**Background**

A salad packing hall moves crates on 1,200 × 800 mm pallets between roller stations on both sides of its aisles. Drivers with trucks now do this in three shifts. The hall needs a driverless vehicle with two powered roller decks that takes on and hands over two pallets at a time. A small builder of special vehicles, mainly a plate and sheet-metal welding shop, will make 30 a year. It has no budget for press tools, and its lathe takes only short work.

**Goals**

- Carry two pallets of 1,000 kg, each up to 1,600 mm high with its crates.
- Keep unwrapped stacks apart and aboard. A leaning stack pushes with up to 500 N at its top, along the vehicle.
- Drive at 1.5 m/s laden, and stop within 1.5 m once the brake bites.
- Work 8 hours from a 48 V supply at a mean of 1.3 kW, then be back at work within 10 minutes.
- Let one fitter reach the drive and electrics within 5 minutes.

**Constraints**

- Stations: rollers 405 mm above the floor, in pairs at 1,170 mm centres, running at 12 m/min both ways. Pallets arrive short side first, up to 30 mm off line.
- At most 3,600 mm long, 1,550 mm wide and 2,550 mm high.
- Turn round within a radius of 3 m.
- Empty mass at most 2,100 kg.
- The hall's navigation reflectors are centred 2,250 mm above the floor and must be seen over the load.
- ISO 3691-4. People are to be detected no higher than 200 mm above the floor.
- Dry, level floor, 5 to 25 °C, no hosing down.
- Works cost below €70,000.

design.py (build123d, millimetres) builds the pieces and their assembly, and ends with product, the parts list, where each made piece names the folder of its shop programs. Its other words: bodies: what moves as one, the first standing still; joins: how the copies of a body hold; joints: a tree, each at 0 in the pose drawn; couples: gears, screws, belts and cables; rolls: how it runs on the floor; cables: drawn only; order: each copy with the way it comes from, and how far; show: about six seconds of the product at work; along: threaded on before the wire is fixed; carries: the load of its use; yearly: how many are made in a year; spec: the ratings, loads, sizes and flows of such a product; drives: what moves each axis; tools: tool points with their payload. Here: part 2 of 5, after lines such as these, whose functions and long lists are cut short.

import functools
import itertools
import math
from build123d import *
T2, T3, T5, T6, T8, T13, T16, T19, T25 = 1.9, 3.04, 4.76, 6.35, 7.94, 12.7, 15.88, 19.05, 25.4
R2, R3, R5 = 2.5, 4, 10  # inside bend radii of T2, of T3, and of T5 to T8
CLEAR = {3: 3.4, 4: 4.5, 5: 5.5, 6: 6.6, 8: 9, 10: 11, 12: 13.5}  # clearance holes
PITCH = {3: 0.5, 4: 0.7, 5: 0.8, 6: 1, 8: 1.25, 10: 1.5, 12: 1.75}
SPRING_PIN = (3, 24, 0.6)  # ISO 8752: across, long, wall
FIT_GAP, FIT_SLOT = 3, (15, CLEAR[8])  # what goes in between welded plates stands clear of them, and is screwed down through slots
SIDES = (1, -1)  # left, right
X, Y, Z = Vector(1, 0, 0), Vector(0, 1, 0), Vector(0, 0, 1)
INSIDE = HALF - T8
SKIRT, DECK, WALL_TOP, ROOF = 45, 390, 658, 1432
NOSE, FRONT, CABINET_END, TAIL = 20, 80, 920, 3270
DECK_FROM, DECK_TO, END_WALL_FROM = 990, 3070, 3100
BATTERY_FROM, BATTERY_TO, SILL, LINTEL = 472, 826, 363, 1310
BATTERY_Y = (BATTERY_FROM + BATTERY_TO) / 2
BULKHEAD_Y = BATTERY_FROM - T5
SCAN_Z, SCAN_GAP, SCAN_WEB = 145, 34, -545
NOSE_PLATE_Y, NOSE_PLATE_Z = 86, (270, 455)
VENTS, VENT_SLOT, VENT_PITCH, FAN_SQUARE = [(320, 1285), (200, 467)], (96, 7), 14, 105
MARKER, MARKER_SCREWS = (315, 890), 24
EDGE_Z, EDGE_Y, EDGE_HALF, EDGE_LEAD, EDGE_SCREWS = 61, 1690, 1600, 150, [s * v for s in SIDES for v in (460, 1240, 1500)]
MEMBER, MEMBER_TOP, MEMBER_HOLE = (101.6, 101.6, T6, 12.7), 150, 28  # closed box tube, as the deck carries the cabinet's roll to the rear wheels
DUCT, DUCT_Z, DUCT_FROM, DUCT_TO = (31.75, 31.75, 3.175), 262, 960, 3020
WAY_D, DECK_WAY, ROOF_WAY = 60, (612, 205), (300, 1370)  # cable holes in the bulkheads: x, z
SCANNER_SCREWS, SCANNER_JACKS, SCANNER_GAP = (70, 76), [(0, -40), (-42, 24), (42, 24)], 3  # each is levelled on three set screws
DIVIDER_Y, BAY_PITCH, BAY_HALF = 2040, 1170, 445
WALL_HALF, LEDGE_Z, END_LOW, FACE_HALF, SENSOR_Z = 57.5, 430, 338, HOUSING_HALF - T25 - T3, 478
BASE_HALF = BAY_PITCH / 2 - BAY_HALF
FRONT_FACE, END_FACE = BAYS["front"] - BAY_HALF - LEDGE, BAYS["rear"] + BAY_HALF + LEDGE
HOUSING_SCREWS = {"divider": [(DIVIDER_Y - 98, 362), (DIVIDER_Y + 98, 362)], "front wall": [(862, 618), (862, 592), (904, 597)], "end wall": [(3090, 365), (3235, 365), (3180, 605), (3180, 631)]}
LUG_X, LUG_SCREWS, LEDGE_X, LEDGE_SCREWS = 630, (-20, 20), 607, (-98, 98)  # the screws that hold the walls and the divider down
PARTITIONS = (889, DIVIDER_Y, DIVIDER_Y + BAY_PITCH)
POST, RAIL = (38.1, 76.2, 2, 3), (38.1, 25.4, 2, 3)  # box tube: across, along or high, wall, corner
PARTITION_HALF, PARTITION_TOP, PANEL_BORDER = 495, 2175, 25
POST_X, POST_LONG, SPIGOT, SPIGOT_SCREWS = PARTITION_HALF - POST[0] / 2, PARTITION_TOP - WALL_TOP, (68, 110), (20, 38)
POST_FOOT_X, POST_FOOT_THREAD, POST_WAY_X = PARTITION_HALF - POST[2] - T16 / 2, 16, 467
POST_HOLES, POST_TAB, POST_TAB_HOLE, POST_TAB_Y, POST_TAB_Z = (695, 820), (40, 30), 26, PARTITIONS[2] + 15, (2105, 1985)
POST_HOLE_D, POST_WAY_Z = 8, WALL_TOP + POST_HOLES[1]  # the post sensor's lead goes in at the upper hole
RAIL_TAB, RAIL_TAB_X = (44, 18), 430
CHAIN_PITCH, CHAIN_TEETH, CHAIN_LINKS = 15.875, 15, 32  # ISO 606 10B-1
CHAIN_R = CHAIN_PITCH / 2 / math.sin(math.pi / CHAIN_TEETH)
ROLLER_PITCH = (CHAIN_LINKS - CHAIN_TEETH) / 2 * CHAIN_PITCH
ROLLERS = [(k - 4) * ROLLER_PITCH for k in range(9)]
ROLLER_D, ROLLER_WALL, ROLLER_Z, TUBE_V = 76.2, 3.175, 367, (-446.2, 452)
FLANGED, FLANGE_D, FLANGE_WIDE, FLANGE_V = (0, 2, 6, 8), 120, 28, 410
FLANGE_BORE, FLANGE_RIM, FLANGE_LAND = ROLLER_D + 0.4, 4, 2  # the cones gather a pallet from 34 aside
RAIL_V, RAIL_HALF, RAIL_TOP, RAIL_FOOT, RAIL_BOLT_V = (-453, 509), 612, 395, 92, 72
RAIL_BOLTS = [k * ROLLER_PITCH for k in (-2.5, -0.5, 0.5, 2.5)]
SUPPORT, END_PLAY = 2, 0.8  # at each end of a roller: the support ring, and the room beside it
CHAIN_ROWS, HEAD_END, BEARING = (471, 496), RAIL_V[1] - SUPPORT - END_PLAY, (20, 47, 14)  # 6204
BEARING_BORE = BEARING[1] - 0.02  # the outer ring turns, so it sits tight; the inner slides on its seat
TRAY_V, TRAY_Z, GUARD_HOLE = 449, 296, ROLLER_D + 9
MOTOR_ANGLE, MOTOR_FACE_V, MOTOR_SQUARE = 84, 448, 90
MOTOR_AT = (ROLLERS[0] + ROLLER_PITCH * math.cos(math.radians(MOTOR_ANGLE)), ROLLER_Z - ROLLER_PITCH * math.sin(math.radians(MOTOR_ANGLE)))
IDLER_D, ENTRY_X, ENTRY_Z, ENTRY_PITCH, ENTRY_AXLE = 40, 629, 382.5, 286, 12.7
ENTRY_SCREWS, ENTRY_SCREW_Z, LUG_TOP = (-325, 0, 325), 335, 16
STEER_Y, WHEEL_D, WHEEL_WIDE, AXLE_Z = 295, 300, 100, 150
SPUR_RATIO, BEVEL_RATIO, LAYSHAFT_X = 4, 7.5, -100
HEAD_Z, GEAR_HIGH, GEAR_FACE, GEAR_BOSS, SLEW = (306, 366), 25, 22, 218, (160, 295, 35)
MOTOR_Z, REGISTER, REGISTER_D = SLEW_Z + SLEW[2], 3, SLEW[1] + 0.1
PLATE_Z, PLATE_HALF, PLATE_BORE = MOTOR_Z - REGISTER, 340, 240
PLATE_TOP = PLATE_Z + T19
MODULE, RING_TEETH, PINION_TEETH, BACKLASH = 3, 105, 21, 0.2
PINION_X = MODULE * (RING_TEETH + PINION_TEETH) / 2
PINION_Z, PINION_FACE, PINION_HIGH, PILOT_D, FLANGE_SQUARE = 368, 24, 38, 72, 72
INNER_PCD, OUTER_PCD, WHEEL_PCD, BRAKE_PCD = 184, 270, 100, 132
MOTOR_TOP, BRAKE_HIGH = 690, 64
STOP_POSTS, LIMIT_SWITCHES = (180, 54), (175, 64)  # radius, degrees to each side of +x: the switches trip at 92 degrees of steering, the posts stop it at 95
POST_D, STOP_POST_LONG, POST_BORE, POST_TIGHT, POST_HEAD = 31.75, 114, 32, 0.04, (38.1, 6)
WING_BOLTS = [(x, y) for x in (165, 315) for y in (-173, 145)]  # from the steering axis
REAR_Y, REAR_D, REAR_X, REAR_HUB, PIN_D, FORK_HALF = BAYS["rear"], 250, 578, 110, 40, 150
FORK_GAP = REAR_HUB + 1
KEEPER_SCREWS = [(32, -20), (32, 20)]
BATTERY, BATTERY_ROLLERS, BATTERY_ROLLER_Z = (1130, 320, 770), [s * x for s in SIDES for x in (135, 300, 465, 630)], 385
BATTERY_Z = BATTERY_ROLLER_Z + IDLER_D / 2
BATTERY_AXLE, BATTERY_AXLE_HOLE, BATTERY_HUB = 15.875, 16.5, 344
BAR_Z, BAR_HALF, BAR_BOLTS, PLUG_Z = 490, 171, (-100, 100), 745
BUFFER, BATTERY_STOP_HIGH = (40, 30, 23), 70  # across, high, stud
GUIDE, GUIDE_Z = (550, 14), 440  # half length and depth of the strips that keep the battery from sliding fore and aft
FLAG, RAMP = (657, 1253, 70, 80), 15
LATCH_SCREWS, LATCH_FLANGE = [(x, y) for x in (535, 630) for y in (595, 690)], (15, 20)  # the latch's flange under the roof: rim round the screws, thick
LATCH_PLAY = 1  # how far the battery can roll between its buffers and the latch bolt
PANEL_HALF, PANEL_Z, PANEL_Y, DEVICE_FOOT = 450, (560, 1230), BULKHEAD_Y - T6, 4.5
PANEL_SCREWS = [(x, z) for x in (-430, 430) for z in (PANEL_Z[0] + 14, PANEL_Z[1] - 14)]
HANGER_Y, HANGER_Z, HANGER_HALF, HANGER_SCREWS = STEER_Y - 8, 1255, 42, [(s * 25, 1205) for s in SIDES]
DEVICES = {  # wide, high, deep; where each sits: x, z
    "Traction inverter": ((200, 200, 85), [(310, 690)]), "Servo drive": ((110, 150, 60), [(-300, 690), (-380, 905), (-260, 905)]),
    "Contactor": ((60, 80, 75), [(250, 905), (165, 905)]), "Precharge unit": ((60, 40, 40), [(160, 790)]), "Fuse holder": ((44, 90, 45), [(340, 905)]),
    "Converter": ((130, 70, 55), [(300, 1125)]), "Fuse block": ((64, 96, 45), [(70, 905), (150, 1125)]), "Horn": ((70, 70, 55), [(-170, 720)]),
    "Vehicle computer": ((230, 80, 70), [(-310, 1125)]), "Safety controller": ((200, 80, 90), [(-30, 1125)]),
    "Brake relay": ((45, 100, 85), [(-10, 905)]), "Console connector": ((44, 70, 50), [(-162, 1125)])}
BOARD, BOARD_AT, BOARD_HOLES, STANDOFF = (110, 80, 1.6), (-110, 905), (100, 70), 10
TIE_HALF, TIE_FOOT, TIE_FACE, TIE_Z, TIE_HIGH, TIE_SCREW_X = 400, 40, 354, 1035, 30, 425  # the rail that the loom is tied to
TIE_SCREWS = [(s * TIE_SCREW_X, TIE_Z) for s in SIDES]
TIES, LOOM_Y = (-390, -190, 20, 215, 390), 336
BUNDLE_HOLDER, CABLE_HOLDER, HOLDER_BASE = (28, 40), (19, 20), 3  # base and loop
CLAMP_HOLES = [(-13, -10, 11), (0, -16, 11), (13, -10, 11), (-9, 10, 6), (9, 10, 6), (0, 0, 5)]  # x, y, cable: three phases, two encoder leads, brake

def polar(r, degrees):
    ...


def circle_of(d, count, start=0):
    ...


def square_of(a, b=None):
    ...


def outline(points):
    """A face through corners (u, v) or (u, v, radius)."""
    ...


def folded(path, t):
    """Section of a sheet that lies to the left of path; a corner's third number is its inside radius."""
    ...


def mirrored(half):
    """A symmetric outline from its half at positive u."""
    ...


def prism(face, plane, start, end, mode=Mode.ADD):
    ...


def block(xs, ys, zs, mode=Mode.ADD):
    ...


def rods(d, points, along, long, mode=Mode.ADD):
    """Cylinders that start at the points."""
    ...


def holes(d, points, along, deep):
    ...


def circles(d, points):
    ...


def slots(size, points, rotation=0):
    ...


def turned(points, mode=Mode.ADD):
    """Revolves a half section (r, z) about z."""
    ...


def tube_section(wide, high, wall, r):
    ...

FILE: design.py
def make_housing_lug():
    """Welded to a wall's cheek; the wall's top lands on it."""
    cheek, half = INSIDE - T8 - LUG_X, LUG_SCREWS[1] + 11
    with BuildPart() as lug:
        with BuildSketch():
            add(outline([(-18, -half, 4), (cheek, -half), (cheek, half), (-18, half, 4)]))
            circles(8, [(0, y) for y in LUG_SCREWS])
        extrude(amount=-T8)
    return lug.part


def make_divider_end():
    with BuildPart() as end:
        with BuildSketch(Plane.YZ):
            add(outline(mirrored([(BASE_HALF, END_LOW, 2), (BASE_HALF, LEDGE_Z + 6, 6), (WALL_HALF, 505, 10), (WALL_HALF, WALL_TOP - T8)])))
        extrude(amount=T3 / 2, both=True)
    return end.part


FOOT_BAR, FOOT_HALF, FOOT_Z = (50.8, T25), BASE_HALF - 10, END_LOW + T25  # flat bar along y
FOOT_SCREWS = [(-T25 / 2, y - DIVIDER_Y, z - FOOT_Z) for y, z in HOUSING_SCREWS["divider"]]


def make_divider_foot():
    with BuildPart() as foot:
        Box(FOOT_BAR[1], 2 * FOOT_HALF, FOOT_BAR[0])
        holes(8, FOOT_SCREWS, X, T25)
    return foot.part


def make_divider_ledge():
    """Welded under a foot; the divider lands on its two tongues."""
    side, root, y = INSIDE - LEDGE_X, INSIDE - T25 - LEDGE_X, LEDGE_SCREWS[1]
    half = [(y - 13, root, 3), (y - 13, -13, 4), (y + 13, -13, 4), (y + 13, root, 3), (FOOT_HALF, root), (FOOT_HALF, side)]
    with BuildPart() as ledge:
        with BuildSketch():
            add(outline([(u, v, *r) for v, u, *r in mirrored(half)]))
            circles(8, [(0, v) for v in LEDGE_SCREWS])
        extrude(amount=-T8)
    return ledge.part


def make_divider_lug():
    end = FACE_HALF - LEDGE_X
    with BuildPart() as lug:
        with BuildSketch():
            add(outline([(-16, -14, 4), (end, -14), (end, 14), (-16, 14, 4)]))
            slots(FIT_SLOT, [(0, 0)])
        extrude(amount=T8)
    return lug.part


def wall_cheek(corners, screws):
    with BuildPart() as cheek:
        with BuildSketch(Plane.YZ):
            add(outline(corners))
            circles(8, screws)
        extrude(amount=T8 / 2, both=True)
    return cheek.part


def make_end_wall_cheek():
    rear = TAIL - T5 - 8
    return wall_cheek([(DECK_TO + 5, 345, 4), (rear, 345, 4), (rear, WALL_TOP - T8), (END_FACE, WALL_TOP - T8), (END_FACE, 490, 10), (DECK_TO + 5, 400, 10)], HOUSING_SCREWS["end wall"])


def make_front_wall_cheek():
    front = BATTERY_TO + T5 + 18
    return wall_cheek([(front, 495, 4), (FRONT_FACE, 495, 2), (FRONT_FACE, WALL_TOP - T8), (front, WALL_TOP - T8)], HOUSING_SCREWS["front wall"])


def make_post():
    with BuildPart() as post:
        with BuildSketch():
            tube_section(*POST)
        extrude(amount=POST_LONG)
        holes(CLEAR[8], [(POST[0] / 2, s * SPIGOT_SCREWS[0], z) for s in SIDES for z in (SPIGOT_SCREWS[1], POST_LONG - SPIGOT_SCREWS[1])], -X, POST[2])
        holes(POST_HOLE_D, [(POST[0] / 2, 0, z) for z in POST_HOLES], -X, POST[2])
    return post.part


def make_partition_bar():
    with BuildPart() as bar:
        with BuildSketch():
            tube_section(*POST)
        extrude(amount=PARTITION_HALF - POST[0], both=True)
    return bar.part


TOP_RAIL_Y = (PARTITIONS[0] - POST[1] / 2, PARTITIONS[2] + POST[1] / 2)


def make_top_rail():
    with BuildPart() as rail:
        with BuildSketch():
            tube_section(*RAIL)
        extrude(amount=TOP_RAIL_Y[1] - TOP_RAIL_Y[0])
    return rail.part


def spigot(t):
    with BuildPart() as plate:
        with BuildSketch():
            add(outline(mirrored([(SPIGOT[0] / 2, 0), (SPIGOT[0] / 2, SPIGOT[1] - 12), (SPIGOT[0] / 2 - 6, SPIGOT[1], 3)])))
            circles(8, [(s * SPIGOT_SCREWS[0], SPIGOT_SCREWS[1]) for s in SIDES])
        extrude(amount=t / 2, both=True)
    return plate.part


def make_spigot():
    return spigot(T8)


def make_post_foot():
    """Screwed into its post first, so that it finds its own place in the housing's slots."""
    with BuildPart() as foot:
        add(spigot(T16))
        seats = [(s * SPIGOT_SCREWS[0], 0, 0) for s in SIDES]
        holes(8, seats, Y, POST_FOOT_THREAD)
        holes(8 - PITCH[8] + 0.05, seats, Y, POST_FOOT_THREAD + 5)
    return foot.part


def make_post_tab():
    long, wide = POST_TAB
    with BuildPart() as tab:
        with BuildSketch():
            add(outline([(0, -wide / 2), (long, -wide / 2, 8), (long, wide / 2, 8), (0, wide / 2)]))
            circles(CLEAR[8], [(POST_TAB_HOLE, 0)])
        extrude(amount=-T3)
    return tab.part


def make_rail_tab():
    long, high = RAIL_TAB
    with BuildPart() as tab:
        with BuildSketch(Plane.XZ):
            add(outline(mirrored([(long / 2, 0), (long / 2 - 10, high, 4)])))
        extrude(amount=-T6)
    return tab.part


def make_partition_panel():
    with BuildPart() as panel:
        with BuildSketch():
            RectangleRounded(2 * (PARTITION_HALF - PANEL_BORDER), POST_LONG - 2 * PANEL_BORDER, 2)
        extrude(amount=T2)
    return panel.part


# ---------------------------------------------------------------- cross members and rear wheels

def channel(size, long):
    """Stock channel along z, its back on y = 0 and its flanges toward +y."""
    wide, high, wall = size
    prism(outline(mirrored([(wide / 2, 0), (wide / 2, high), (wide / 2 - wall, high), (wide / 2 - wall, wall)])), Plane.XY, -long / 2, long / 2)


def cross_member():
    """Along z, with +y down."""
    with BuildPart() as member:
        with BuildSketch():
            tube_section(*MEMBER)
        extrude(amount=INSIDE, both=True)
        holes(CLEAR[8], [(0, MEMBER[1] / 2, 0)], -Y, MEMBER[2])  # vent and drain
    return member.part


def make_deck_member():
    with BuildPart() as member:
        add(cross_member())
        holes(8, [(MEMBER_HOLE, -MEMBER[1] / 2, x) for x in RAIL_BOLTS], Y, MEMBER[2])
    return member.part


def make_axle_member():
    return cross_member()


def make_cable_duct():
    with BuildPart() as duct:
        channel(DUCT, DUCT_TO - DUCT_FROM)
    return duct.part


FORK_ENDS = (MEMBER_TOP - MEMBER[1] + MEMBER[3] - REAR_D / 2, MEMBER_TOP - MEMBER[3] - REAR_D / 2)  # they lie on the flat of the axle members


def make_fork_cheek():
    low, high = FORK_ENDS
    with BuildPart() as cheek:
        with BuildSketch():
            add(outline([(u, v, r) for v, u, r in mirrored([(FORK_HALF, low, 0), (FORK_HALF, high, 0), (FORK_HALF - 30, high, 10), (45, 52, 30)])]))
            circles(PIN_D, [(0, 0)])  # H8, bored in line in the welded fork
            circles(8, KEEPER_SCREWS)
        extrude(amount=T16 / 2, both=True)
    return cheek.part


def make_fork_bridge():
    with BuildPart() as bridge:
        with BuildSketch(Plane.XZ):
            with Locations((sum(FORK_ENDS) / 2, 0)):
                Rectangle(FORK_ENDS[1] - FORK_ENDS[0], FORK_GAP)
        extrude(amount=T8 / 2, both=True)
    return bridge.part


PIN_LONG, PIN_HEAD, PIN_PLAY, PIN_GROOVE, PIN_CENTRE, KEEPER_DEEP = FORK_GAP + 2 * T16, 14, 0.03, T6 + 0.25, 3, 4


def make_axle_pin():
    r, root = (PIN_D - PIN_PLAY) / 2, PIN_D / 2 - KEEPER_DEEP
    with BuildPart() as pin:
        turned([(0, PIN_CENTRE - PIN_LONG), (PIN_CENTRE * math.tan(math.radians(30)), -PIN_LONG), (r - 2, -PIN_LONG), (r, 2 - PIN_LONG), (r, PIN_HEAD - 1), (r - 1, PIN_HEAD), (0, PIN_HEAD)])
        block((root, r), (-r, r), (0, PIN_GROOVE), Mode.SUBTRACT)  # the keeper lies on this flat, so the pin neither walks nor turns
    return pin.part


def make_keeper_plate():
    edge = PIN_D / 2 - KEEPER_DEEP + 0.3
    with BuildPart() as keeper:
        with BuildSketch():
            add(outline([(edge, -33, 3), (45, -33, 3), (45, 33, 3), (edge, 33, 3)]))
            circles(CLEAR[8], KEEPER_SCREWS)
        extrude(amount=T6)
    return keeper.part


def make_rear_wheel_centre():
    with BuildPart() as centre:
        turned([(40.02, -54), (50, -54), (50, -9), (100, -9), (100, -50), (110, -50), (110, 50), (100, 50), (100, 9), (50, 9), (50, 54), (40.02, 54), (40.02, 35.9), (35, 35.9), (35, -35.9), (40.02, -35.9)])
    return centre.part


def tyre(d, rim):
    with BuildPart() as tread:
        turned([(rim / 2, -WHEEL_WIDE / 2), (d / 2, -WHEEL_WIDE / 2, 5), (d / 2, WHEEL_WIDE / 2, 5), (rim / 2, WHEEL_WIDE / 2)])
    return tread.part


def make_rear_wheel_tread():
    return tyre(REAR_D, 220)


def make_rear_wheel_bearings():
    """Two 6208 bearings and the spacer between them, drawn as one piece that stands still."""
    with BuildPart() as bearings:
        half = [(PIN_D / 2, REAR_HUB / 2), (26, REAR_HUB / 2), (26, 54), (40, 54), (40, 36), (26, 36)]
        turned(half + [(r, -z) for r, z in half[::-1]])
    return bearings.part


# ---------------------------------------------------------------- steered drive

INNER_BOLTS, OUTER_BOLTS = circle_of(INNER_PCD, 8, 22.5), circle_of(OUTER_PCD, 8, 22.5)
WHEEL_BOLTS, BRAKE_BOLTS, FLANGE_BOLTS = circle_of(WHEEL_PCD, 6), circle_of(BRAKE_PCD, 3, 90), square_of(FLANGE_SQUARE)
ENCODER_SCREWS, ENCODER_SOCKETS = [(s * 38, 0) for s in SIDES], (-9, 9)  # one output for the drive, one for the safety controller
FEEDBACK_D, FEEDBACK_OFF = 12, 20  # each gearmotor's own encoder has an M12 socket beside the power socket
GLANDS = [(x, -98) for x in (-17, 0, 17)]  # of the traction motor's three phases
POST_SPOTS, SWITCH_SPOTS = ([polar(r, s * a) for s in SIDES] for r, a in (STOP_POSTS, LIMIT_SWITCHES))


def make_drive_wing():
    """Takes the drive plate's loads to nose plate, bulkhead and side plate."""
    front, rear, side = NOSE_PLATE_Y + T8 - STEER_Y, BULKHEAD_Y - STEER_Y, 67
    (finger, fore), (outer, aft) = WING_BOLTS[0], WING_BOLTS[-1]
    tip, root, edge = finger - 30, outer - 65, outer + 30
    with BuildPart() as wing:
        with BuildSketch():
            add(outline([(tip, front), (edge, front), (edge, fore + 28, 30), (INSIDE - 92, side, 30), (INSIDE, side), (INSIDE, rear), (tip, rear),
                         (tip, aft - 28, 8), (root, aft - 28, 30), (root, fore + 28, 30), (tip, fore + 28, 8)]))
            circles(CLEAR[12], WING_BOLTS)
        extrude(amount=T13 / 2, both=True)
    return wing.part


def make_drive_plate():
    """Bolted under the wings: nothing is welded to it, so the slewing ring's seat stays as machined."""
    with BuildPart() as plate:
        with BuildSketch():
            add(outline(mirrored([(PLATE_HALF, NOSE_PLATE_Y + T8 + FIT_GAP - STEER_Y, 10), (PLATE_HALF, BULKHEAD_Y - FIT_GAP - STEER_Y, 10)])))
            circles(PLATE_BORE, [(0, 0)])
            circles(PILOT_D, [(s * PINION_X, 0) for s in SIDES])
            circles(CLEAR[12], OUTER_BOLTS)
            circles(POST_BORE, POST_SPOTS)
            circles(8, [(s * PINION_X + a, b) for s in SIDES for a, b in FLANGE_BOLTS])
            circles(12, [(s * x, y) for s in SIDES for x, y in WING_BOLTS])
            circles(12, SWITCH_SPOTS)  # M12 x 1
        extrude(amount=T19)
        holes(REGISTER_D, [(0, 0, 0)], Z, REGISTER)  # locates the slewing ring
    return plate.part


def slewing_ring(inner):
    track, v, mid = (SLEW[0] + SLEW[1]) / 4, 9, SLEW[2] / 2
    r = track - 0.1 if inner else track + 0.1
    rim, c = (SLEW[0] / 2, 1.5) if inner else (SLEW[1] / 2, -1.5)
    with BuildPart() as ring:
        turned([(rim + c, 0), (r, 0), (r, mid - v), (r + v, mid), (r, mid + v), (r, SLEW[2]), (rim + c, SLEW[2]), (rim, SLEW[2] - abs(c)), (rim, abs(c))])
        holes(CLEAR[10] if inner else 12, INNER_BOLTS if inner else OUTER_BOLTS, Z, SLEW[2])
    return ring.part


def make_slewing_ring_inner():
    return slewing_ring(True)


def make_slewing_ring_outer():
    return slewing_ring(False)


def gear_face(teeth):
    """Involute teeth of 20 degrees, with a gap on +x."""
    pitch = MODULE * teeth / 2
    base, root, tip = pitch * math.cos(math.radians(20)), pitch - 1.25 * MODULE, pitch + MODULE
    roll = lambda r: math.sqrt(max((r / base) ** 2 - 1, 0)) - math.acos(min(base / r, 1))
    gap = lambda r: math.degrees((math.pi * MODULE / 4 + BACKLASH / 2) / pitch + roll(r) - roll(pitch))
    start = max(base, root + 0.2 * MODULE)
    edges = []
    for k in range(teeth):
        a, b = 360 * k / teeth, 360 * (k + 1) / teeth
        floor = gap(root)
        up, down = ([polar(r, at + s * gap(r)) for r in (start, (start + 2 * tip) / 3 - MODULE / 2, tip)] for at, s in ((a, 1), (b, -1)))
        edges += [Edge.make_line(polar(root, a - floor), polar(root, a + floor)), Edge.make_line(polar(root, a + floor), up[0]), Edge.make_three_point_arc(*up),
                  Edge.make_line(up[2], down[2]), Edge.make_three_point_arc(*down[::-1]), Edge.make_line(down[0], polar(root, b - floor))]
    return Face(Wire(edges))


def make_ring_gear():
    with BuildPart() as gear:
        extrude(gear_face(RING_TEETH), amount=GEAR_FACE, dir=Z)
        rods(GEAR_BOSS, [(0, 0, GEAR_FACE)], Z, GEAR_HIGH - GEAR_FACE)  # bears on the inner ring only
        turned([(0, 0), (SLEW[0] / 2 + 1, 0), (SLEW[0] / 2, 1), (SLEW[0] / 2, GEAR_HIGH), (0, GEAR_HIGH)], Mode.SUBTRACT)
        holes(CLEAR[10], INNER_BOLTS, Z, GEAR_HIGH)
    return gear.part


PINION_HUB, PINION_BORE, KEYWAY, END_WASHER = 46, 22, (6, 2.8), (9, 28, 3)
ENCODER_HUB, ENCODER_BORE, HUB_MIDDLE = 26, 10, (PINION_FACE + PINION_HIGH) / 2


def pinion(hub, bore):
    with BuildPart() as gear:
        extrude(gear_face(PINION_TEETH), amount=PINION_FACE, dir=Z)
        rods(hub, [(0, 0, PINION_FACE)], Z, PINION_HIGH - PINION_FACE)
        holes(bore, [(0, 0, 0)], Z, PINION_HIGH)
    return gear.part


def make_steering_pinion():
    r = PINION_BORE / 2
    with BuildPart() as gear:
        add(pinion(PINION_HUB, PINION_BORE))
        turned([(0, PINION_HIGH - 0.4), (r, PINION_HIGH - 0.4), (r + 0.4, PINION_HIGH), (0, PINION_HIGH)], Mode.SUBTRACT)
        block((0, r + KEYWAY[1]), (-KEYWAY[0] / 2, KEYWAY[0] / 2), (0, PINION_HIGH), Mode.SUBTRACT)  # DIN 6885 keyway
        holes(6, [(0, 0, HUB_MIDDLE)], -X, PINION_HUB)
    return gear.part


def make_encoder_pinion():
    with BuildPart() as gear:
        add(pinion(ENCODER_HUB, ENCODER_BORE))
        holes(SPRING_PIN[0], [(-ENCODER_HUB / 2, 0, HUB_MIDDLE)], X, ENCODER_HUB)
    return gear.part


def make_end_washer():
    return ring(*END_WASHER)


def make_spring_pin():
    d, long, wall = SPRING_PIN
    with BuildPart() as pin:
        Cylinder(d / 2, long)
        chamfer(pin.edges().filter_by(GeomType.CIRCLE), wall / 2)
        Cylinder(d / 2 - wall, long, mode=Mode.SUBTRACT)
        block((-0.2, 0.2), (-d, 0), (-long, long), Mode.SUBTRACT)
    return pin.part


def key(wide, high, long):
    with BuildPart() as bar:
        with BuildSketch(Plane.YZ):
            SlotOverall(long, wide, rotation=90)
        extrude(amount=high)
    return bar.part


def make_pinion_key():
    return key(6, 6, 28)


def make_sprocket_key():
    return key(8, 7, 25)


def square_flange(square, thick, z=0):
    with BuildPart() as flange:
        with BuildSketch(Plane.XY.offset(z)):
            RectangleRounded(square + 18, square + 18, 9)
            circles(CLEAR[8], square_of(square))
        extrude(amount=thick)
    return flange.part


SHAFT_END = PINION_Z - PLATE_TOP


def make_steering_gearmotor():
    with BuildPart() as motor:
        add(square_flange(FLANGE_SQUARE, 10))
        turned([(12.52, -34), (PILOT_D / 2 - 1, -34), (PILOT_D / 2 - 0.03, -33), (PILOT_D / 2 - 0.03, 0), (40, 0), (40, 105), (37, 105), (37, 112), (40, 112), (40, 225), (35, 225), (35, 265, 4), (0, 265), (0, 40), (18, 40), (18, 20), (12.52, 20)])
        rods(20, [(0, 0, 265)], Z, 18)  # socket
        rods(FEEDBACK_D, [(-FEEDBACK_OFF, 0, 265)], Z, 18)
    return motor.part


def make_steering_gearmotor_shaft():
    with BuildPart() as shaft:
        turned([(0, SHAFT_END), (PINION_BORE / 2 - 1, SHAFT_END), (PINION_BORE / 2 - 0.01, SHAFT_END + 1), (PINION_BORE / 2 - 0.01, SHAFT_END + PINION_HIGH), (12.5, SHAFT_END + PINION_HIGH), (12.5, 20.05), (17.9, 20.05), (17.9, 39.95), (0, 39.95)])
        add(Pos(PINION_BORE / 2 - 3.5, 0, SHAFT_END + PINION_HIGH / 2) * make_pinion_key(), mode=Mode.SUBTRACT)
        holes(8, [(0, 0, SHAFT_END)], Z, 19)  # DIN 332 D
    return shaft.part


def make_steering_encoder():
    with BuildPart() as encoder:
        add(square_flange(FLANGE_SQUARE, 10))
        turned([(6.02, -34), (20, -34), (20, -12), (PILOT_D / 2 - 0.03, -12), (PILOT_D / 2 - 0.03, 0), (29, 0), (29, 70, 3), (0, 70), (0, 30), (10, 30), (10, 20), (6.02, 20)])
        rods(14, [(x, 0, 70) for x in ENCODER_SOCKETS], Z, 14)
    return encoder.part


def make_steering_encoder_shaft():
    with BuildPart() as shaft:
        turned([(0, SHAFT_END), (ENCODER_BORE / 2 - 0.01, SHAFT_END), (ENCODER_BORE / 2 - 0.01, SHAFT_END + PINION_HIGH), (6, SHAFT_END + PINION_HIGH), (6, 20.05), (9.9, 20.05), (9.9, 29.95), (0, 29.95)])
        holes(SPRING_PIN[0], [(-ENCODER_BORE / 2, 0, SHAFT_END + HUB_MIDDLE)], X, ENCODER_BORE)
    return shaft.part


STOP_POST = [(POST_D / 2 - 1, -STOP_POST_LONG), (POST_D / 2, 1 - STOP_POST_LONG), (POST_D / 2, -T19 - 2), ((POST_BORE + POST_TIGHT) / 2, -T19), ((POST_BORE + POST_TIGHT) / 2, 0), (POST_HEAD[0] / 2, 0)]


def make_stop_post():
    with BuildPart() as post:
        turned([(0, -STOP_POST_LONG), *STOP_POST, (POST_HEAD[0] / 2, POST_HEAD[1]), (0, POST_HEAD[1])])
    return post.part


SWITCH_LONG, SWITCH_GAP = 100, 2  # it sees the head of the gearbox


def make_limit_switch():
    with BuildPart() as switch:
        rods(12, [(0, 0, 0)], Z, SWITCH_LONG)
    return switch.part


WHEEL_SEATS, LAYSHAFT_SEATS, TAPER = ((-158, 1), (-20, -1)), (270, 295), (40, 80, 19.75)  # 30208: back of each cup, and the way it opens


def make_gearbox_housing():
    with BuildPart() as housing:
        rods(240, [(-168, 0, AXLE_Z)], X, 110)
        rods(104, [(-58, 0, AXLE_Z)], X, 52)
        rods(83, [(LAYSHAFT_X, 0, 220)], Z, HEAD_Z[0] - 220)
        rods(214, [(0, 0, HEAD_Z[0])], Z, HEAD_Z[1] - HEAD_Z[0])
        rods(184, [(LAYSHAFT_X, 0, HEAD_Z[0])], Z, HEAD_Z[1] - HEAD_Z[0])
        block((-150, -62), (-14, 14), (255, HEAD_Z[0]))
        block((-112, -88), (-70, 70), (230, HEAD_Z[0]))  # ribs
        rods(SLEW[0] - 0.06, [(0, 0, HEAD_Z[1])], Z, GEAR_HIGH + 8)
        holes(220, [(-138, 0, AXLE_Z)], X, 70)  # oil bath of the crown wheel
        holes(TAPER[1], [(-158, 0, AXLE_Z), (-40, 0, AXLE_Z)], X, 20)
        holes(68, [(-68, 0, AXLE_Z)], X, 62)
        holes(52, [(LAYSHAFT_X, 0, 240), (0, 0, 330)], Z, 80)
        holes(168, [(LAYSHAFT_X, 0, 314)], Z, 30)
        holes(52, [(0, 0, 314)], Z, 30)
        holes(10, [(*p, HEAD_Z[1]) for p in INNER_BOLTS], -Z, 19)
    return housing.part


def make_wheel_shaft():
    """With the crown wheel and the wheel's flange, along z."""
    with BuildPart() as shaft:
        turned([(0, -157), (20, -157), (20, -137.7), (28, -137.7), (28, -134), (105, -134), (105, -114.5), (75, -110.5), (75, -120), (26, -120), (26, -40.3), (20, -40.3), (20, -4), (66, -4), (66, 12), (29.97, 12), (29.97, 24), (0, 24)])
        holes(12, [(*p, -4) for p in WHEEL_BOLTS], Z, 16)
    return shaft.part


def make_wheel_bearing_cup():
    with BuildPart() as cup:
        turned([(32, 0), (TAPER[1] / 2, 0), (TAPER[1] / 2, 16), (36, 16)])
    return cup.part


def make_wheel_bearing_cone():
    with BuildPart() as cone:
        turned([(TAPER[0] / 2, 2.3), (32.52, 2.3), (35.95, 16), (28, 17.5), (28, 20.3), (TAPER[0] / 2, 20.3)])
    return cone.part


def make_wheel_seal():
    with BuildPart() as seal:
        turned([(20.5, 0), (34.1, 0), (34.1, 8), (31, 8), (31, 3), (23, 3), (23, 8), (20.5, 8), (19.6, 6)])
    return seal.part


def make_layshaft():
    """Bevel pinion below, spur wheel above."""
    spur = -LAYSHAFT_X * SPUR_RATIO / (SPUR_RATIO + 1) - 0.2
    with BuildPart() as shaft:
        turned([(0, 225), (10, 225), (14, 255), (14, 258), (18, 262), (18, 269.95), (14.98, 269.95), (14.98, 308.05), (19, 308.05), (19, 317), (spur, 317), (spur, 341), (0, 341)])
    return shaft.part


def make_layshaft_bearing():
    with BuildPart() as bearing:
        turned([(15, 0), (26, 0), (26, 13), (15, 13)])
    return bearing.part


def make_input_pinion():
    with BuildPart() as gear:
        rods(-2 * LAYSHAFT_X / (SPUR_RATIO + 1) - 0.4, [(0, 0, 316)], Z, 26)
        holes(19.96, [(0, 0, 316)], Z, 26)
        block((8, 11), (-7, 7), (316, 342))  # flat
    return gear.part


def make_drive_wheel_rim():
    with BuildPart() as rim:
        turned([(30, 12), (112, 12), (112, -WHEEL_WIDE / 2), (122, -WHEEL_WIDE / 2), (122, WHEEL_WIDE / 2), (112, WHEEL_WIDE / 2), (112, 24), (30, 24)])
        holes(CLEAR[12], [(*p, 12) for p in WHEEL_BOLTS], Z, 12)
    return rim.part


def make_drive_wheel_tyre():
    return tyre(WHEEL_D, 244)


def make_traction_stator():
    top = MOTOR_TOP - MOTOR_Z
    with BuildPart() as stator:
        turned([(12.52, -8), (SLEW[0] / 2 - 1, -8), (SLEW[0] / 2 - 0.03, -7), (SLEW[0] / 2 - 0.03, 0), (107, 0), (107, 15), (80, 15), (80, top), (12.52, top), (12.52, top - 24), (66, top - 24), (66, top - 55), (47.5, top - 55), (47.5, 65), (66, 65), (66, 34), (12.52, 34)])
        block((-26, 26), (-114, -72), (top - 70, top - 10))  # terminal box
        rods(16, [(*p, top - 10) for p in GLANDS], Z, 22)
        holes(CLEAR[10], INNER_BOLTS, Z, 15)
        holes(6, [(*p, top) for p in BRAKE_BOLTS], -Z, 15)
    return stator.part


def make_traction_rotor():
    top, low = MOTOR_TOP - MOTOR_Z, 316 - MOTOR_Z
    with BuildPart() as rotor:
        turned([(0, low), (10, low), (10, low + 26), (12.5, low + 26), (12.5, 34.05), (17, 34.05), (17, 65), (47, 65), (47, top - 55), (17, top - 55), (17, top - 24.05), (12.5, top - 24.05), (12.5, top + 40), (6, top + 40), (6, top + 90), (0, top + 90)])
        block((8, 11), (-7, 7), (low, low + 26), Mode.SUBTRACT)
        block((10, 15.5), (-4, 4), (top + 10, top + 33))  # key of the brake's hub
    return rotor.part


def make_brake_body():
    """Flange, armature plate and coil body."""
    with BuildPart() as body:
        turned([(21.5, 0), (74, 0), (74, 9), (21.5, 9)])
        turned([(21.5, 19), (73.5, 19), (73.5, 27.3), (74, 27.3), (74, BRAKE_HIGH - 1.5), (72.5, BRAKE_HIGH), (21.5, BRAKE_HIGH)])
        rods(11, [(*p, 9) for p in BRAKE_BOLTS], Z, 10)
        holes(6.4, BRAKE_BOLTS, Z, BRAKE_HIGH)
        holes(4, [(*p, BRAKE_HIGH) for p in ENCODER_SCREWS], -Z, 12)
    return body.part


def make_brake_disc():  # released, with 0.3 of air gap
    with BuildPart() as disc:
        turned([(12.5, 9.15), (59.5, 9.15), (59.5, 18.85), (21, 18.85), (21, 34), (12.5, 34)])
        block((0, 15.8), (-4, 4), (9, 34), Mode.SUBTRACT)
    return disc.part


def make_traction_encoder():
    with BuildPart() as encoder:
        turned([(6.05, 0), (45, 0), (45, 8), (29, 8), (29, 40, 3), (0, 40), (0, 28), (6.05, 28)])
        rods(14, [(x, 0, 40) for x in ENCODER_SOCKETS], Z, 12)
        holes(CLEAR[4], ENCODER_SCREWS, Z, 8)
    return encoder.part


# ---------------------------------------------------------------- conveyors: a roller's pieces lie along z = v

def make_roller_tube():
    with BuildPart() as tube:
        with BuildSketch(Plane.XY.offset(TUBE_V[0])):
            Circle(ROLLER_D / 2)
            circles(ROLLER_D - 2 * ROLLER_WALL, [(0, 0)])
        extrude(amount=TUBE_V[1] - TUBE_V[0])
    return tube.part


CAP_D, CAP_BORE, CAP_RIM, CAP_LONG, SPIGOT_R = 75, 41, 4, 24, ROLLER_D / 2 - ROLLER_WALL - 0.15


def make_roller_cap():
    seat, wide = BEARING_BORE / 2, BEARING[2]
    with BuildPart() as cap:
        turned([(seat + 0.5, 0), (CAP_D / 2 - 0.5, 0), (CAP_D / 2, -0.5), (CAP_D / 2, -CAP_RIM), (SPIGOT_R, -CAP_RIM), (SPIGOT_R, 1 - CAP_LONG), (SPIGOT_R - 1, -CAP_LONG),
                (CAP_BORE / 2, -CAP_LONG), (CAP_BORE / 2, -wide), (seat, -wide), (seat, -0.5)])
    return cap.part


SEAT_V = (TUBE_V[0] - CAP_RIM + BEARING[2], HEAD_END - BEARING[2])  # the bearings' inner faces
SHAFT_D, SEAT_D, SHAFT_THREAD = 20.637, BEARING[0] - 0.01, 24
SHOULDER_V = (SEAT_V[0] + 4, SEAT_V[1] - 4)  # the seats run on past the bearings, which never touch a shoulder


def seat_profile(end, shoulder):
    """A 6204 seat, ground to g6, with its lead-in."""
    return [(SEAT_D / 2 - 0.15, end), (SEAT_D / 2, end + math.copysign(1.5, shoulder - end)), (SEAT_D / 2, shoulder)]

def blind_m12(end, way, thread):
    """A tapped hole on the axis, drilled 5 deeper than its thread."""
    turned([(r, end + way * z) for r, z in ((0, 0), (6, 0), (6, thread), (5.1, thread), (5.1, thread + 5), (0, thread + 8.1))], Mode.SUBTRACT)


def make_roller_shaft():
    with BuildPart() as shaft:
        rods(SHAFT_D, [(0, 0, SHOULDER_V[0])], Z, SHOULDER_V[1] - SHOULDER_V[0])
        for end, shoulder, way in zip(RAIL_V, SHOULDER_V, SIDES):
            turned([(0, end), *seat_profile(end, shoulder), (0, shoulder)])
            blind_m12(end, way, SHAFT_THREAD)
    return shaft.part


def make_guide_flange():
    bore = FLANGE_BORE / 2
    with BuildPart() as flange:
        turned([(bore, 0), (FLANGE_D / 2, 0), (FLANGE_D / 2, FLANGE_RIM), (bore + FLANGE_LAND, FLANGE_WIDE), (bore, FLANGE_WIDE)])
    return flange.part


def sprocket_teeth(z):
    """One row of 10B-1 teeth, with a gap on +y."""
    edges = []
    for k in range(CHAIN_TEETH):
        a = 90 + 360 * k / CHAIN_TEETH
        seat = [polar(CHAIN_R - 2, a - 7.5), polar(CHAIN_R - 5.15, a), polar(CHAIN_R - 2, a + 7.5)]
        tip = [polar(41.6, a + 11.2), polar(41.6, a + 12.8), polar(CHAIN_R - 2, a + 16.5)]
        edges += [Edge.make_three_point_arc(*seat), *(Edge.make_line(p, q) for p, q in zip(seat[2:] + tip, tip))]
    prism(Face(Wire(edges)), Plane.XY, z - 4.55, z + 4.55)


def make_sprocket_head():
    v, seat = TUBE_V[1], BEARING_BORE / 2
    with BuildPart() as head:
        turned([(0, v - 18), (SPIGOT_R - 1, v - 18), (SPIGOT_R, v - 17), (SPIGOT_R, v), (37.5, v), (37.5, v + 5), (29, v + 5), (29, HEAD_END), (0, HEAD_END)])
        for row in CHAIN_ROWS:
            sprocket_teeth(row)
        turned([(0, v - 18), (20.5, v - 18), (20.5, SEAT_V[1]), (seat, SEAT_V[1]), (seat, HEAD_END), (0, HEAD_END)], Mode.SUBTRACT)
    return head.part


def make_motor_sprocket():
    with BuildPart() as sprocket:
        sprocket_teeth(0)
        rods(57, [(0, 0, -4.55)], Z, 30)
        holes(25, [(0, 0, -5)], Z, 31)
        block((0, 15.8), (-4, 4), (-5, 26), Mode.SUBTRACT)
        holes(6, [(0, 0, 17)], -X, 30)
    return sprocket.part


def make_chain():  # the links are drawn as one loop
    run, wrap = ROLLER_PITCH / CHAIN_PITCH, CHAIN_TEETH / 2
    half = [Vector(s * CHAIN_PITCH, CHAIN_R) if s < run else Vector(ROLLER_PITCH, 0) + Vector(*polar(CHAIN_R, 90 - (s - run) * 180 / wrap)) for s in range(CHAIN_LINKS // 2)]
    pins = half + [Vector(ROLLER_PITCH, 0) - p for p in half]
    rims = []
    for side in SIDES:
        waists = [(p + q) / 2 + Z.cross((q - p).normalized()) * side * 5.2 for p, q in zip(pins, pins[1:] + pins[:1])]
        tops = [p + Z.cross((pins[(k + 1) % CHAIN_LINKS] - pins[k - 1]).normalized()) * side * 7.35 for k, p in enumerate(pins)]
        rims.append(Wire([Edge.make_three_point_arc(waists[k - 1], tops[k], waists[k]) for k in range(CHAIN_LINKS)]))
    with BuildPart() as chain:
        for z in (4.83, -8.3):
            prism(Face(rims[0], rims[1:]), Plane.XY, z, z + 3.47)
        rods(10.16, [p - Z * 4.83 for p in pins], Z, 9.66)
    return chain.part


def ring(inner, outer, wide):
    with BuildPart() as part:
        turned([(inner / 2, 0), (outer / 2, 0), (outer / 2, wide), (inner / 2, wide)])
    return part.part


def make_bearing_inner_ring():
    return ring(BEARING[0], 28.6, BEARING[2])


def make_bearing_outer_ring():
    return ring(28.7, BEARING[1], BEARING[2])


def make_support_ring():
    """Takes a roller's end thrust from the inner ring to the rail."""
    return ring(BEARING[0] + 0.1, 28, SUPPORT)


def make_conveyor_rail():
    """Its web's inner face lies on y = 0, and its foot points toward -y."""
    with BuildPart() as rail:
        prism(folded([(T5 - RAIL_FOOT - 4, MEMBER_TOP), (T5, MEMBER_TOP, R5), (T5, RAIL_TOP)], T5), Plane.YZ, -RAIL_HALF, RAIL_HALF)
        holes(CLEAR[12], [(x, 0, ROLLER_Z) for x in ROLLERS], Y, T5)
        holes(CLEAR[8], [(x, -RAIL_BOLT_V, MEMBER_TOP) for x in RAIL_BOLTS], Z, T5)
        holes(70, [(x, 0, 255) for x in (-270, 0, 270)], Y, T5)  # hand holes
    return rail.part


def make_chain_tray():
    """Closes the chains in from below, and fills the chain guard's slots under the rollers."""
    front, drop = TRAY_V - RAIL_V[1], (ROLLERS[0] + MOTOR_AT[0]) / 2
    with BuildPart() as tray:
        prism(folded([(front, ROLLER_Z), (front, TRAY_Z, R3), (0, TRAY_Z)], T3), Plane.YZ, -RAIL_HALF, RAIL_HALF)
        holes(GUARD_HOLE, [(x, front, ROLLER_Z) for x in ROLLERS], Y, T3)
        block((drop - 57, drop + 57), (-27, 0), (TRAY_Z, TRAY_Z + T3), Mode.SUBTRACT)  # the motor's chain
    return tray.part


def make_motor_bracket():
    half, deep = 84, RAIL_V[1] - MOTOR_FACE_V
    with BuildPart() as bracket:
        prism(folded([(-half, deep), (-half, 0, R5), (half, 0, R5), (half, deep)], T8), Plane.XZ, -62, 62)
        holes(88, [(0, 0, 0)], Z, T8)
        holes(8, square_of(MOTOR_SQUARE - 14, MOTOR_SQUARE), Z, T8)
    return bracket.part


def make_conveyor_gearmotor():
    with BuildPart() as motor:
        with BuildSketch():
            RectangleRounded(MOTOR_SQUARE + 4, MOTOR_SQUARE + 26, 8)
            slots((15, CLEAR[8]), square_of(MOTOR_SQUARE - 14, MOTOR_SQUARE), 90)  # the chain is tensioned here
        extrude(amount=-10)
        turned([(0, -285), (35, -285, 4), (35, -225), (40, -225), (40, -112), (37, -112), (37, -105), (40, -105), (40, -10), (30, -10), (30, 6), (0, 6)])
        turned([(0, -60), (20, -60), (20, -40), (15.02, -40), (15.02, 6), (0, 6)], Mode.SUBTRACT)
        rods(20, [(-30, 0, -255)], -X, 24)  # socket
        rods(FEEDBACK_D, [(-20, -FEEDBACK_OFF, -255)], -X, 34)
    return motor.part


SPROCKET_Z = CHAIN_ROWS[1] - MOTOR_FACE_V


def make_conveyor_gearmotor_shaft():
    with BuildPart() as shaft:
        turned([(0, -59.95), (19.9, -59.95), (19.9, -40.05), (15, -40.05), (15, SPROCKET_Z - 25.45), (12.49, SPROCKET_Z - 25.45), (12.49, SPROCKET_Z + 5), (11.5, SPROCKET_Z + 6), (0, SPROCKET_Z + 6)])
        add(Location((-8.5, 0, SPROCKET_Z - 10), (0, 180, 0)) * make_sprocket_key(), mode=Mode.SUBTRACT)
    return shaft.part


ENTRY_HALF, ENTRY_BAR_Z = 1.5 * ENTRY_PITCH + T8 / 2, (ENTRY_SCREW_Z - 18, ENTRY_SCREW_Z + 18)


def make_entry_bar():
    with BuildPart() as bar:
        with BuildSketch(Plane.YZ):
            RectangleRounded(2 * ENTRY_HALF + 12, ENTRY_BAR_Z[1] - ENTRY_BAR_Z[0], 2)
            circles(8, [(v, 0) for v in ENTRY_SCREWS])
        extrude(amount=-T8)
    return bar.part


def make_entry_lug():
    bar = INSIDE - T8 - ENTRY_X
    with BuildPart() as lug:
        with BuildSketch():
            add(outline([(bar, ENTRY_BAR_Z[0] + 4 - ENTRY_Z), (bar, LUG_TOP, 10), (-16, LUG_TOP, 12), (-16, -20, 10), (4, ENTRY_BAR_Z[0] + 4 - ENTRY_Z, 3)]))
            circles(ENTRY_AXLE + 0.6, [(0, 0)])
        extrude(amount=T8 / 2, both=True)
        holes(5, [(0, 0, 0)], Y, 20)
    return lug.part


def make_entry_axle():
    with BuildPart() as axle:
        rods(ENTRY_AXLE, [(0, 0, -ENTRY_HALF - 2)], Z, 2 * ENTRY_HALF + 4)
    return axle.part


def idler(bore, long):
    with BuildPart() as roller:
        half = [(bore / 2 + 0.03, long / 2), (10, long / 2), (10, long / 2 - 3), (IDLER_D / 2, long / 2 - 3, 2)]
        turned(half + [(p[0], -p[1], *p[2:]) for p in half[::-1]])
        turned([(0, 22 - long / 2), (IDLER_D / 2 - 2, 22 - long / 2), (IDLER_D / 2 - 2, long / 2 - 22), (0, long / 2 - 22)], Mode.SUBTRACT)
    return roller.part


def make_entry_roller():
    return idler(ENTRY_AXLE, ENTRY_PITCH - T8 - 1.5)


# ---------------------------------------------------------------- battery

def make_battery_roller():
    return idler(BATTERY_AXLE, BATTERY_HUB)


WALL_V, PIN_OFF = BATTERY_TO - BATTERY_Y, SPRING_PIN[0] / 2 + 0.4
HUB_V = WALL_V - 2 * PIN_OFF - BATTERY_HUB / 2
AXLE_ENDS, AXLE_PINS = (-WALL_V - T5 - 2.5, WALL_V + T5 + 8), (HUB_V - BATTERY_HUB / 2 - PIN_OFF, WALL_V - PIN_OFF, WALL_V + T5 + PIN_OFF)


def make_battery_roller_axle():
    """Is pushed through both bulkheads. Two pins hold it at the rear one alone, so the welded bay's width doesn't matter; the third keeps the roller."""
    with BuildPart() as axle:
        rods(BATTERY_AXLE, [(0, 0, AXLE_ENDS[0])], Z, AXLE_ENDS[1] - AXLE_ENDS[0])
        holes(SPRING_PIN[0], [(-BATTERY_AXLE / 2, 0, v) for v in AXLE_PINS], X, BATTERY_AXLE)
    return axle.part


def make_battery():
    (long, wide, high), end = BATTERY, BATTERY[0] / 2
    with BuildPart() as battery:
        with BuildSketch():
            RectangleRounded(long, wide, 6)
        extrude(amount=high)
        block((8 - end, end - 8), (8 - wide / 2, wide / 2 - 8), (high - 45, high), Mode.SUBTRACT)
        with Locations((0, 0, high - 38)):  # 24 cell lids
            with GridLocations(45.5, 0, 24, 1):
                Box(42, 200, 14)
        holes(8, [(end, y, BAR_Z - BATTERY_Z) for y in BAR_BOLTS], -X, 20)
        holes(6, [(end, s * 26, PLUG_Z - BATTERY_Z) for s in SIDES], -X, 14)
    return battery.part


def make_battery_catch():
    """The notched plate on the battery's rim that the latch drops into."""
    half, notch = BATTERY[1] / 2, BOLT_X[0] - LATCH_PLAY - BATTERY[0] / 2
    with BuildPart() as catch:
        with BuildSketch():
            add(outline([(-60, -half), (28, -half, 4), (28, -40), (notch, -40), (notch, -14), (28, -14), (28, half - 40, 4), (-60, half - 40)]))
        extrude(amount=12)
        prism(outline([(-60, 0.5), (-60 + 11.5 / math.tan(math.radians(RAMP)), 12), (-60, 12)]), Plane.XZ, -half, half, Mode.SUBTRACT)  # lifts the bolt as the battery rolls in
    return catch.part


def make_battery_guide():
    half, deep = GUIDE
    with BuildPart() as guide:
        with BuildSketch():
            add(outline(mirrored([(half, 0), (half, 2), (half - 70, deep, 20)])))
        extrude(amount=T8)
    return guide.part


def make_battery_bar():
    """The bar that the battery is pulled out by: its back lies on z = 0, screwed to the battery alone."""
    half = BAR_HALF
    with BuildPart() as bar:
        prism(folded([(-half, 54), (-half, 0, R3), (half, 0, R3), (half, 54)], T3), Plane.XZ, -26, 26)
        prism(folded([(0, 0), (38, 0, R3), (38, 44)], T3), Plane.YZ, 12 - half, half - 12)
        holes(CLEAR[8], [(v, 0, 0) for v in BAR_BOLTS], Z, T3)
        with BuildSketch(Plane.XZ):
            with Locations(*[(s * 36, 26) for s in SIDES]):
                SlotOverall(40, CLEAR[8])
        extrude(amount=-38, mode=Mode.SUBTRACT)
    return bar.part


def make_battery_stop():
    with BuildPart() as stop:
        with BuildSketch():
            Rectangle(BATTERY_TO - BATTERY_FROM, BATTERY_STOP_HIGH)
            circles(8, [(v, 0) for v in BAR_BOLTS])
        extrude(amount=-T16)
    return stop.part


def make_buffer_stud():
    with BuildPart() as stud_plate:
        turned([(0, -BUFFER[2]), (4, -BUFFER[2]), (4, 0), (BUFFER[0] / 2, 0), (BUFFER[0] / 2, 2), (0, 2)])
    return stud_plate.part


def make_buffer():
    with BuildPart() as rubber:
        turned([(0, 2), (BUFFER[0] / 2, 2), (BUFFER[0] / 2, BUFFER[1], 3), (0, BUFFER[1])])
    return rubber.part


def make_battery_plug():
    with BuildPart() as plug:
        block((-34, 34), (-12, 12), (0, 8))
        block((-19, 19), (-58, 75), (0, 40))
        block((-36, 36), (18, 75), (0, 40))
        block((-36, 36), (-50, -18), (0, 40))
        fillet(plug.edges().filter_by(Axis.Z).group_by(SortBy.LENGTH)[-1], 3)
        holes(CLEAR[6], [(s * 26, 0, 0) for s in SIDES], Z, 8)
    return plug.part


def make_battery_plug_handle():
    with BuildPart() as handle:
        with BuildSketch(Plane.XY.offset(40)):
            add(outline(mirrored([(26, 30, 5), (32, 95, 20), (50, 180, 22)])))
            add(outline(mirrored([(20, 100, 8), (34, 164, 10)])), mode=Mode.SUBTRACT)
        extrude(amount=20)
    return handle.part


LATCH_Z, LATCH_LIFT, BOLT_X, BOLT_Y = BATTERY_Z + BATTERY[2] + 1, 16, (578, 590), (612, 632)


def make_battery_latch():
    rim, thick = LATCH_FLANGE
    with BuildPart() as latch:
        block((555, 625), (500, 705), (1290, ROOF - T8))
        block(*[(min(v) - rim, max(v) + rim) for v in zip(*LATCH_SCREWS)], (ROOF - T8 - thick, ROOF - T8))  # flange
        block((570, INSIDE - T3), (FLAG[0] - 30, FLAG[0] + 30), (1222, 1292))
        block((572, 612), (535, 640), (1222, 1290))
        block((BOLT_X[0] - 6, BOLT_X[1] + 6), (BOLT_Y[0] - 6, BOLT_Y[1] + 6), (LATCH_Z + 17, 1222))  # guides the bolt down to the catch
        block((625, 640), (578, 588), (1235, 1335))  # release lever
        block((612, 626), (578, 588), (1235, 1250))
        block((BOLT_X[0] - 0.1, BOLT_X[1] + 0.1), (BOLT_Y[0] - 0.1, BOLT_Y[1] + 0.1), (LATCH_Z, 1310), Mode.SUBTRACT)
        block((BOLT_X[0] - 5, BOLT_X[1] + 5), (BOLT_Y[0] - 5, BOLT_Y[1] + 5), (1310, 1320 + LATCH_LIFT), Mode.SUBTRACT)
        holes(8, [(*p, ROOF - T8) for p in LATCH_SCREWS], -Z, 14)
        holes(6, [(INSIDE - T3, FLAG[0], FLAG[1] + s * 20) for s in SIDES], -X, 13)
    return latch.part


def make_latch_bolt():
    with BuildPart() as bolt:
        bevel = [(BOLT_X[0], LATCH_Z), (BOLT_X[1] - 8, LATCH_Z), (BOLT_X[1], LATCH_Z + 8 * math.tan(math.radians(RAMP)))]
        prism(outline([*bevel, (BOLT_X[1], 1310), (BOLT_X[0], 1310)]), Plane.XZ, -BOLT_Y[1], -BOLT_Y[0])
        block((BOLT_X[0] - 4, BOLT_X[1] + 4), (BOLT_Y[0] - 4, BOLT_Y[1] + 4), (1310, 1320))
    return bolt.part


def make_latch_guard():
    with BuildPart() as guard:
        with BuildSketch():
            RectangleRounded(*FLAG[2:], 4)
            circles(CLEAR[6], [(0, s * 20) for s in SIDES])
        extrude(amount=T3)
    return guard.part


# ---------------------------------------------------------------- electrical plate

def device_screws(name):
    wide, high, _ = DEVICES[name][0]
    return square_of(wide - 24, high + 16) if wide > 150 else [(0, s * (high / 2 + 8)) for s in SIDES]


def make_electrical_plate():
    """Lies flat on the bulkhead, which takes the drives' heat."""
    with BuildPart() as plate:
        with BuildSketch(Plane.XZ):
            add(outline(mirrored([(PANEL_HALF, z, 6) for z in PANEL_Z])))
            circles(7, PANEL_SCREWS)  # ISO 273 coarse, as the nuts are welded
            circles(5, [(x + a, z + b) for name, (_, spots) in DEVICES.items() for x, z in spots for a, b in device_screws(name)] + HANGER_SCREWS + TIE_SCREWS)
            circles(3, [(BOARD_AT[0] + a, BOARD_AT[1] + b) for a, b in square_of(*BOARD_HOLES)])
        extrude(amount=-T6)
    return plate.part


def make_cable_hanger():
    """The steered drive's cables hang through it, over the steering axis."""
    with BuildPart() as hanger:
        prism(folded([(PANEL_Y, HANGER_SCREWS[0][1] - 12), (PANEL_Y, HANGER_Z, R5), (HANGER_Y - HANGER_HALF, HANGER_Z)], T5), Plane.YZ, -HANGER_HALF, HANGER_HALF)
        holes(WAY_D, [(0, HANGER_Y, HANGER_Z)], -Z, T5)
        holes(CLEAR[5], [(x, PANEL_Y, z) for x, z in HANGER_SCREWS], -Y, T5)
    return hanger.part


def make_cable_clamp():
    """A rubber plug for the hanger, which grips each cable in a hole of its own."""
    with BuildPart() as clamp:
        add(grommet(WAY_D + 0.4, 0, T5))
        rods(WAY_D - 6, [(0, 0, -3)], Z, T5 + 6)
        for x, y, d in CLAMP_HOLES:
            holes(d, [(x, -y, -3)], Z, T5 + 6)
    return clamp.part


def make_tie_rail():
    half = [(TIE_HALF + TIE_FOOT, PANEL_Y), (TIE_HALF, PANEL_Y, R3), (TIE_HALF, TIE_FACE + T3, R3)]
    with BuildPart() as rail:
        prism(folded(mirrored(half), T3), Plane.XY, TIE_Z - TIE_HIGH / 2, TIE_Z + TIE_HIGH / 2)
        holes(CLEAR[5], [(x, PANEL_Y, z) for x, z in TIE_SCREWS], -Y, T3)
    return rail.part


def make_cable_tie():
    """Drawn tight round the rail and the loom."""
    back, front, half, strap = TIE_FACE + T3, LOOM_Y - 16, TIE_HIGH / 2, 1.3
    with BuildPart() as tie:
        with BuildSketch(Plane.YZ):
            add(outline([(front - strap, -half - strap, 4), (back + strap, -half - strap, strap), (back + strap, half + strap, strap), (front - strap, half + strap, 4)]))
            add(outline([(front, -half, 4 - strap), (back, -half), (back, half), (front, half, 4 - strap)]), mode=Mode.SUBTRACT)
        extrude(amount=2.4, both=True)
        block((-4, 4), (front - 6, front - 0.5), (-4, 4))  # head
    return tie.part


def holder(base, loop):
    """A bonded mount with its tie; the cables run along y."""
    with BuildPart() as mount:
        with BuildSketch():
            RectangleRounded(base, base, 2)
        extrude(amount=HOLDER_BASE)
        with BuildSketch(Plane.XZ):
            with Locations((0, HOLDER_BASE + loop / 2 + 0.2)):
                Circle(loop / 2 + 1.3)
                Circle(loop / 2, mode=Mode.SUBTRACT)
        extrude(amount=2.4, both=True)
    return mount.part


def make_bundle_holder():
    return holder(*BUNDLE_HOLDER)


def make_cable_holder():
    return holder(*CABLE_HOLDER)


def device(name, sockets, socket_d=20):
    """A case on a flanged base, with sockets or studs on its face."""
    wide, high, deep = DEVICES[name][0]
    with BuildPart() as case:
        with BuildSketch():
            RectangleRounded(wide, high + 32, 4)
            circles(CLEAR[5], device_screws(name))
        extrude(amount=DEVICE_FOOT)
        with BuildSketch():
            RectangleRounded(wide, high, 5)
        extrude(amount=deep - 10)
        rods(socket_d, [(*p, deep - 10) for p in sockets], Z, 10)
    return case.part


SOCKETS = {"Traction inverter": [(-40, 70), (45, 70), (-20, 0), (25, 0), (70, 0), (-60, -70), (0, -70), (50, -70)],  # plus, minus; U, V, W; encoder, CAN, logic supply and torque off
           "Servo drive": [(-30, 50), (30, 50), (-30, -50), (30, -50), (0, 0), (0, -50)],  # power, CAN, motor, motor encoder, logic supply and torque off, second encoder
           "Contactor": [(0, 26), (0, 0), (0, -26)], "Precharge unit": [(-18, 0), (0, 0), (18, 0)], "Brake relay": [(0, 30), (0, -30)], "Console connector": [(0, 14), (0, -16)],
           "Fuse holder": [(0, 30), (0, -30), (0, 0)], "Fuse block": [(x, y) for y in (36, 12, -12, -36) for x in (18, -18)], "Converter": [(-45, 0), (45, 0), (15, 0), (-15, 0)], "Horn": [(0, 20)],
           "Vehicle computer": [(x, y) for y in (20, -20) for x in (-90, -54, -18, 18, 54, 90)],
           "Safety controller": [(x, y) for y in (26, 0, -26) for x in (-84, -60, -36, -12, 12, 36, 60, 84)]}


def make_traction_inverter():
    return device("Traction inverter", SOCKETS["Traction inverter"], 26)


def make_servo_drive():
    return device("Servo drive", SOCKETS["Servo drive"])


def make_contactor():
    return device("Contactor", SOCKETS["Contactor"])


def make_precharge_unit():
    return device("Precharge unit", SOCKETS["Precharge unit"], 12)


def make_brake_relay():
    return device("Brake relay", SOCKETS["Brake relay"])


def make_console_connector():
    return device("Console connector", SOCKETS["Console connector"], 26)


def make_fuse_holder():
    return device("Fuse holder", SOCKETS["Fuse holder"])


def make_fuse_block():
    return device("Fuse block", SOCKETS["Fuse block"], 16)


def make_horn():
    return device("Horn", SOCKETS["Horn"], 12)


def make_converter():
    return device("Converter", SOCKETS["Converter"])


def make_vehicle_computer():
    return device("Vehicle computer", SOCKETS["Vehicle computer"], 16)


def make_safety_controller():
    return device("Safety controller", SOCKETS["Safety controller"], 16)


def make_brake_board():
    with BuildPart() as board:
        with BuildSketch():
            Rectangle(*BOARD[:2])
            circles(3.2, square_of(*BOARD_HOLES))
        extrude(amount=BOARD[2])
    return board.part


def make_standoff():
    with BuildPart() as standoff:
        with BuildSketch():
            RegularPolygon(2.75, 6, major_radius=False)
        extrude(amount=STANDOFF)
        rods(3, [(0, 0, 0)], -Z, 5)
        holes(3, [(0, 0, STANDOFF)], -Z, 7)
    return standoff.part


# ---------------------------------------------------------------- sensors, lamps and controls

def make_fan():
    with BuildPart() as fan:
        with BuildSketch():
            RectangleRounded(119, 119, 7)
            circles(115, [(0, 0)])
            circles(4, square_of(FAN_SQUARE))
        extrude(amount=25)
        rods(44, [(0, 0, 2)], Z, 23)
        with Locations((0, 0, 23.5)):
            Box(117, 6, 3)
            Box(6, 117, 3)
        for k in range(7):
            with Locations(Rot(0, 0, 360 * k / 7) * Location((37, 0, 11.5), (35, 0, 0))):
                Box(34, 24, 1.5)
    return fan.part


def make_marker_lamp():
    with BuildPart() as lamp:
        with BuildSketch():
            Ellipse(34, 14)
            circles(CLEAR[4], [(s * MARKER_SCREWS, 0) for s in SIDES])
        extrude(amount=8)
        with BuildSketch(Plane.XY.offset(8)):
            SlotOverall(36, 20)
        extrude(amount=5)
        fillet(lamp.edges().group_by(Axis.Z)[-1], 4)
    return lamp.part


def make_edge_rail():
    with BuildPart() as rail:
        block((0, 9), (-EDGE_HALF, EDGE_HALF), (-16, 16))
        holes(6, [(0, y, 0) for y in EDGE_SCREWS], X, 9)
    return rail.part


def make_edge_rubber():
    with BuildPart() as rubber:
        prism(outline([(9, -17), (32, -17, 11), (32, 9, 11), (9, 9)]), Plane.XZ, -EDGE_HALF, EDGE_HALF)
        holes(13, [(20.5, 6 - EDGE_HALF, -4)], Y, 2 * EDGE_HALF - 12)
    return rubber.part


SCANNER_HEAD, SCANNER_TOP = 26, NOSE_PLATE_Z[0] - T8 - SCANNER_GAP


def make_safety_scanner():
    """Hung upside down: z = 0 is its base."""
    with BuildPart() as body:
        with BuildSketch():
            RectangleRounded(102, 104, 16)
        extrude(amount=SCAN_Z + SCANNER_HEAD - SCANNER_TOP)
        holes(6, square_of(*SCANNER_SCREWS), -Z, 12)
    return body.part


def make_safety_scanner_window():
    with BuildPart() as head:
        turned([(0, SCANNER_HEAD), (40, SCANNER_HEAD), (47, -22), (47, -34, 5), (0, -34)])
    return head.part
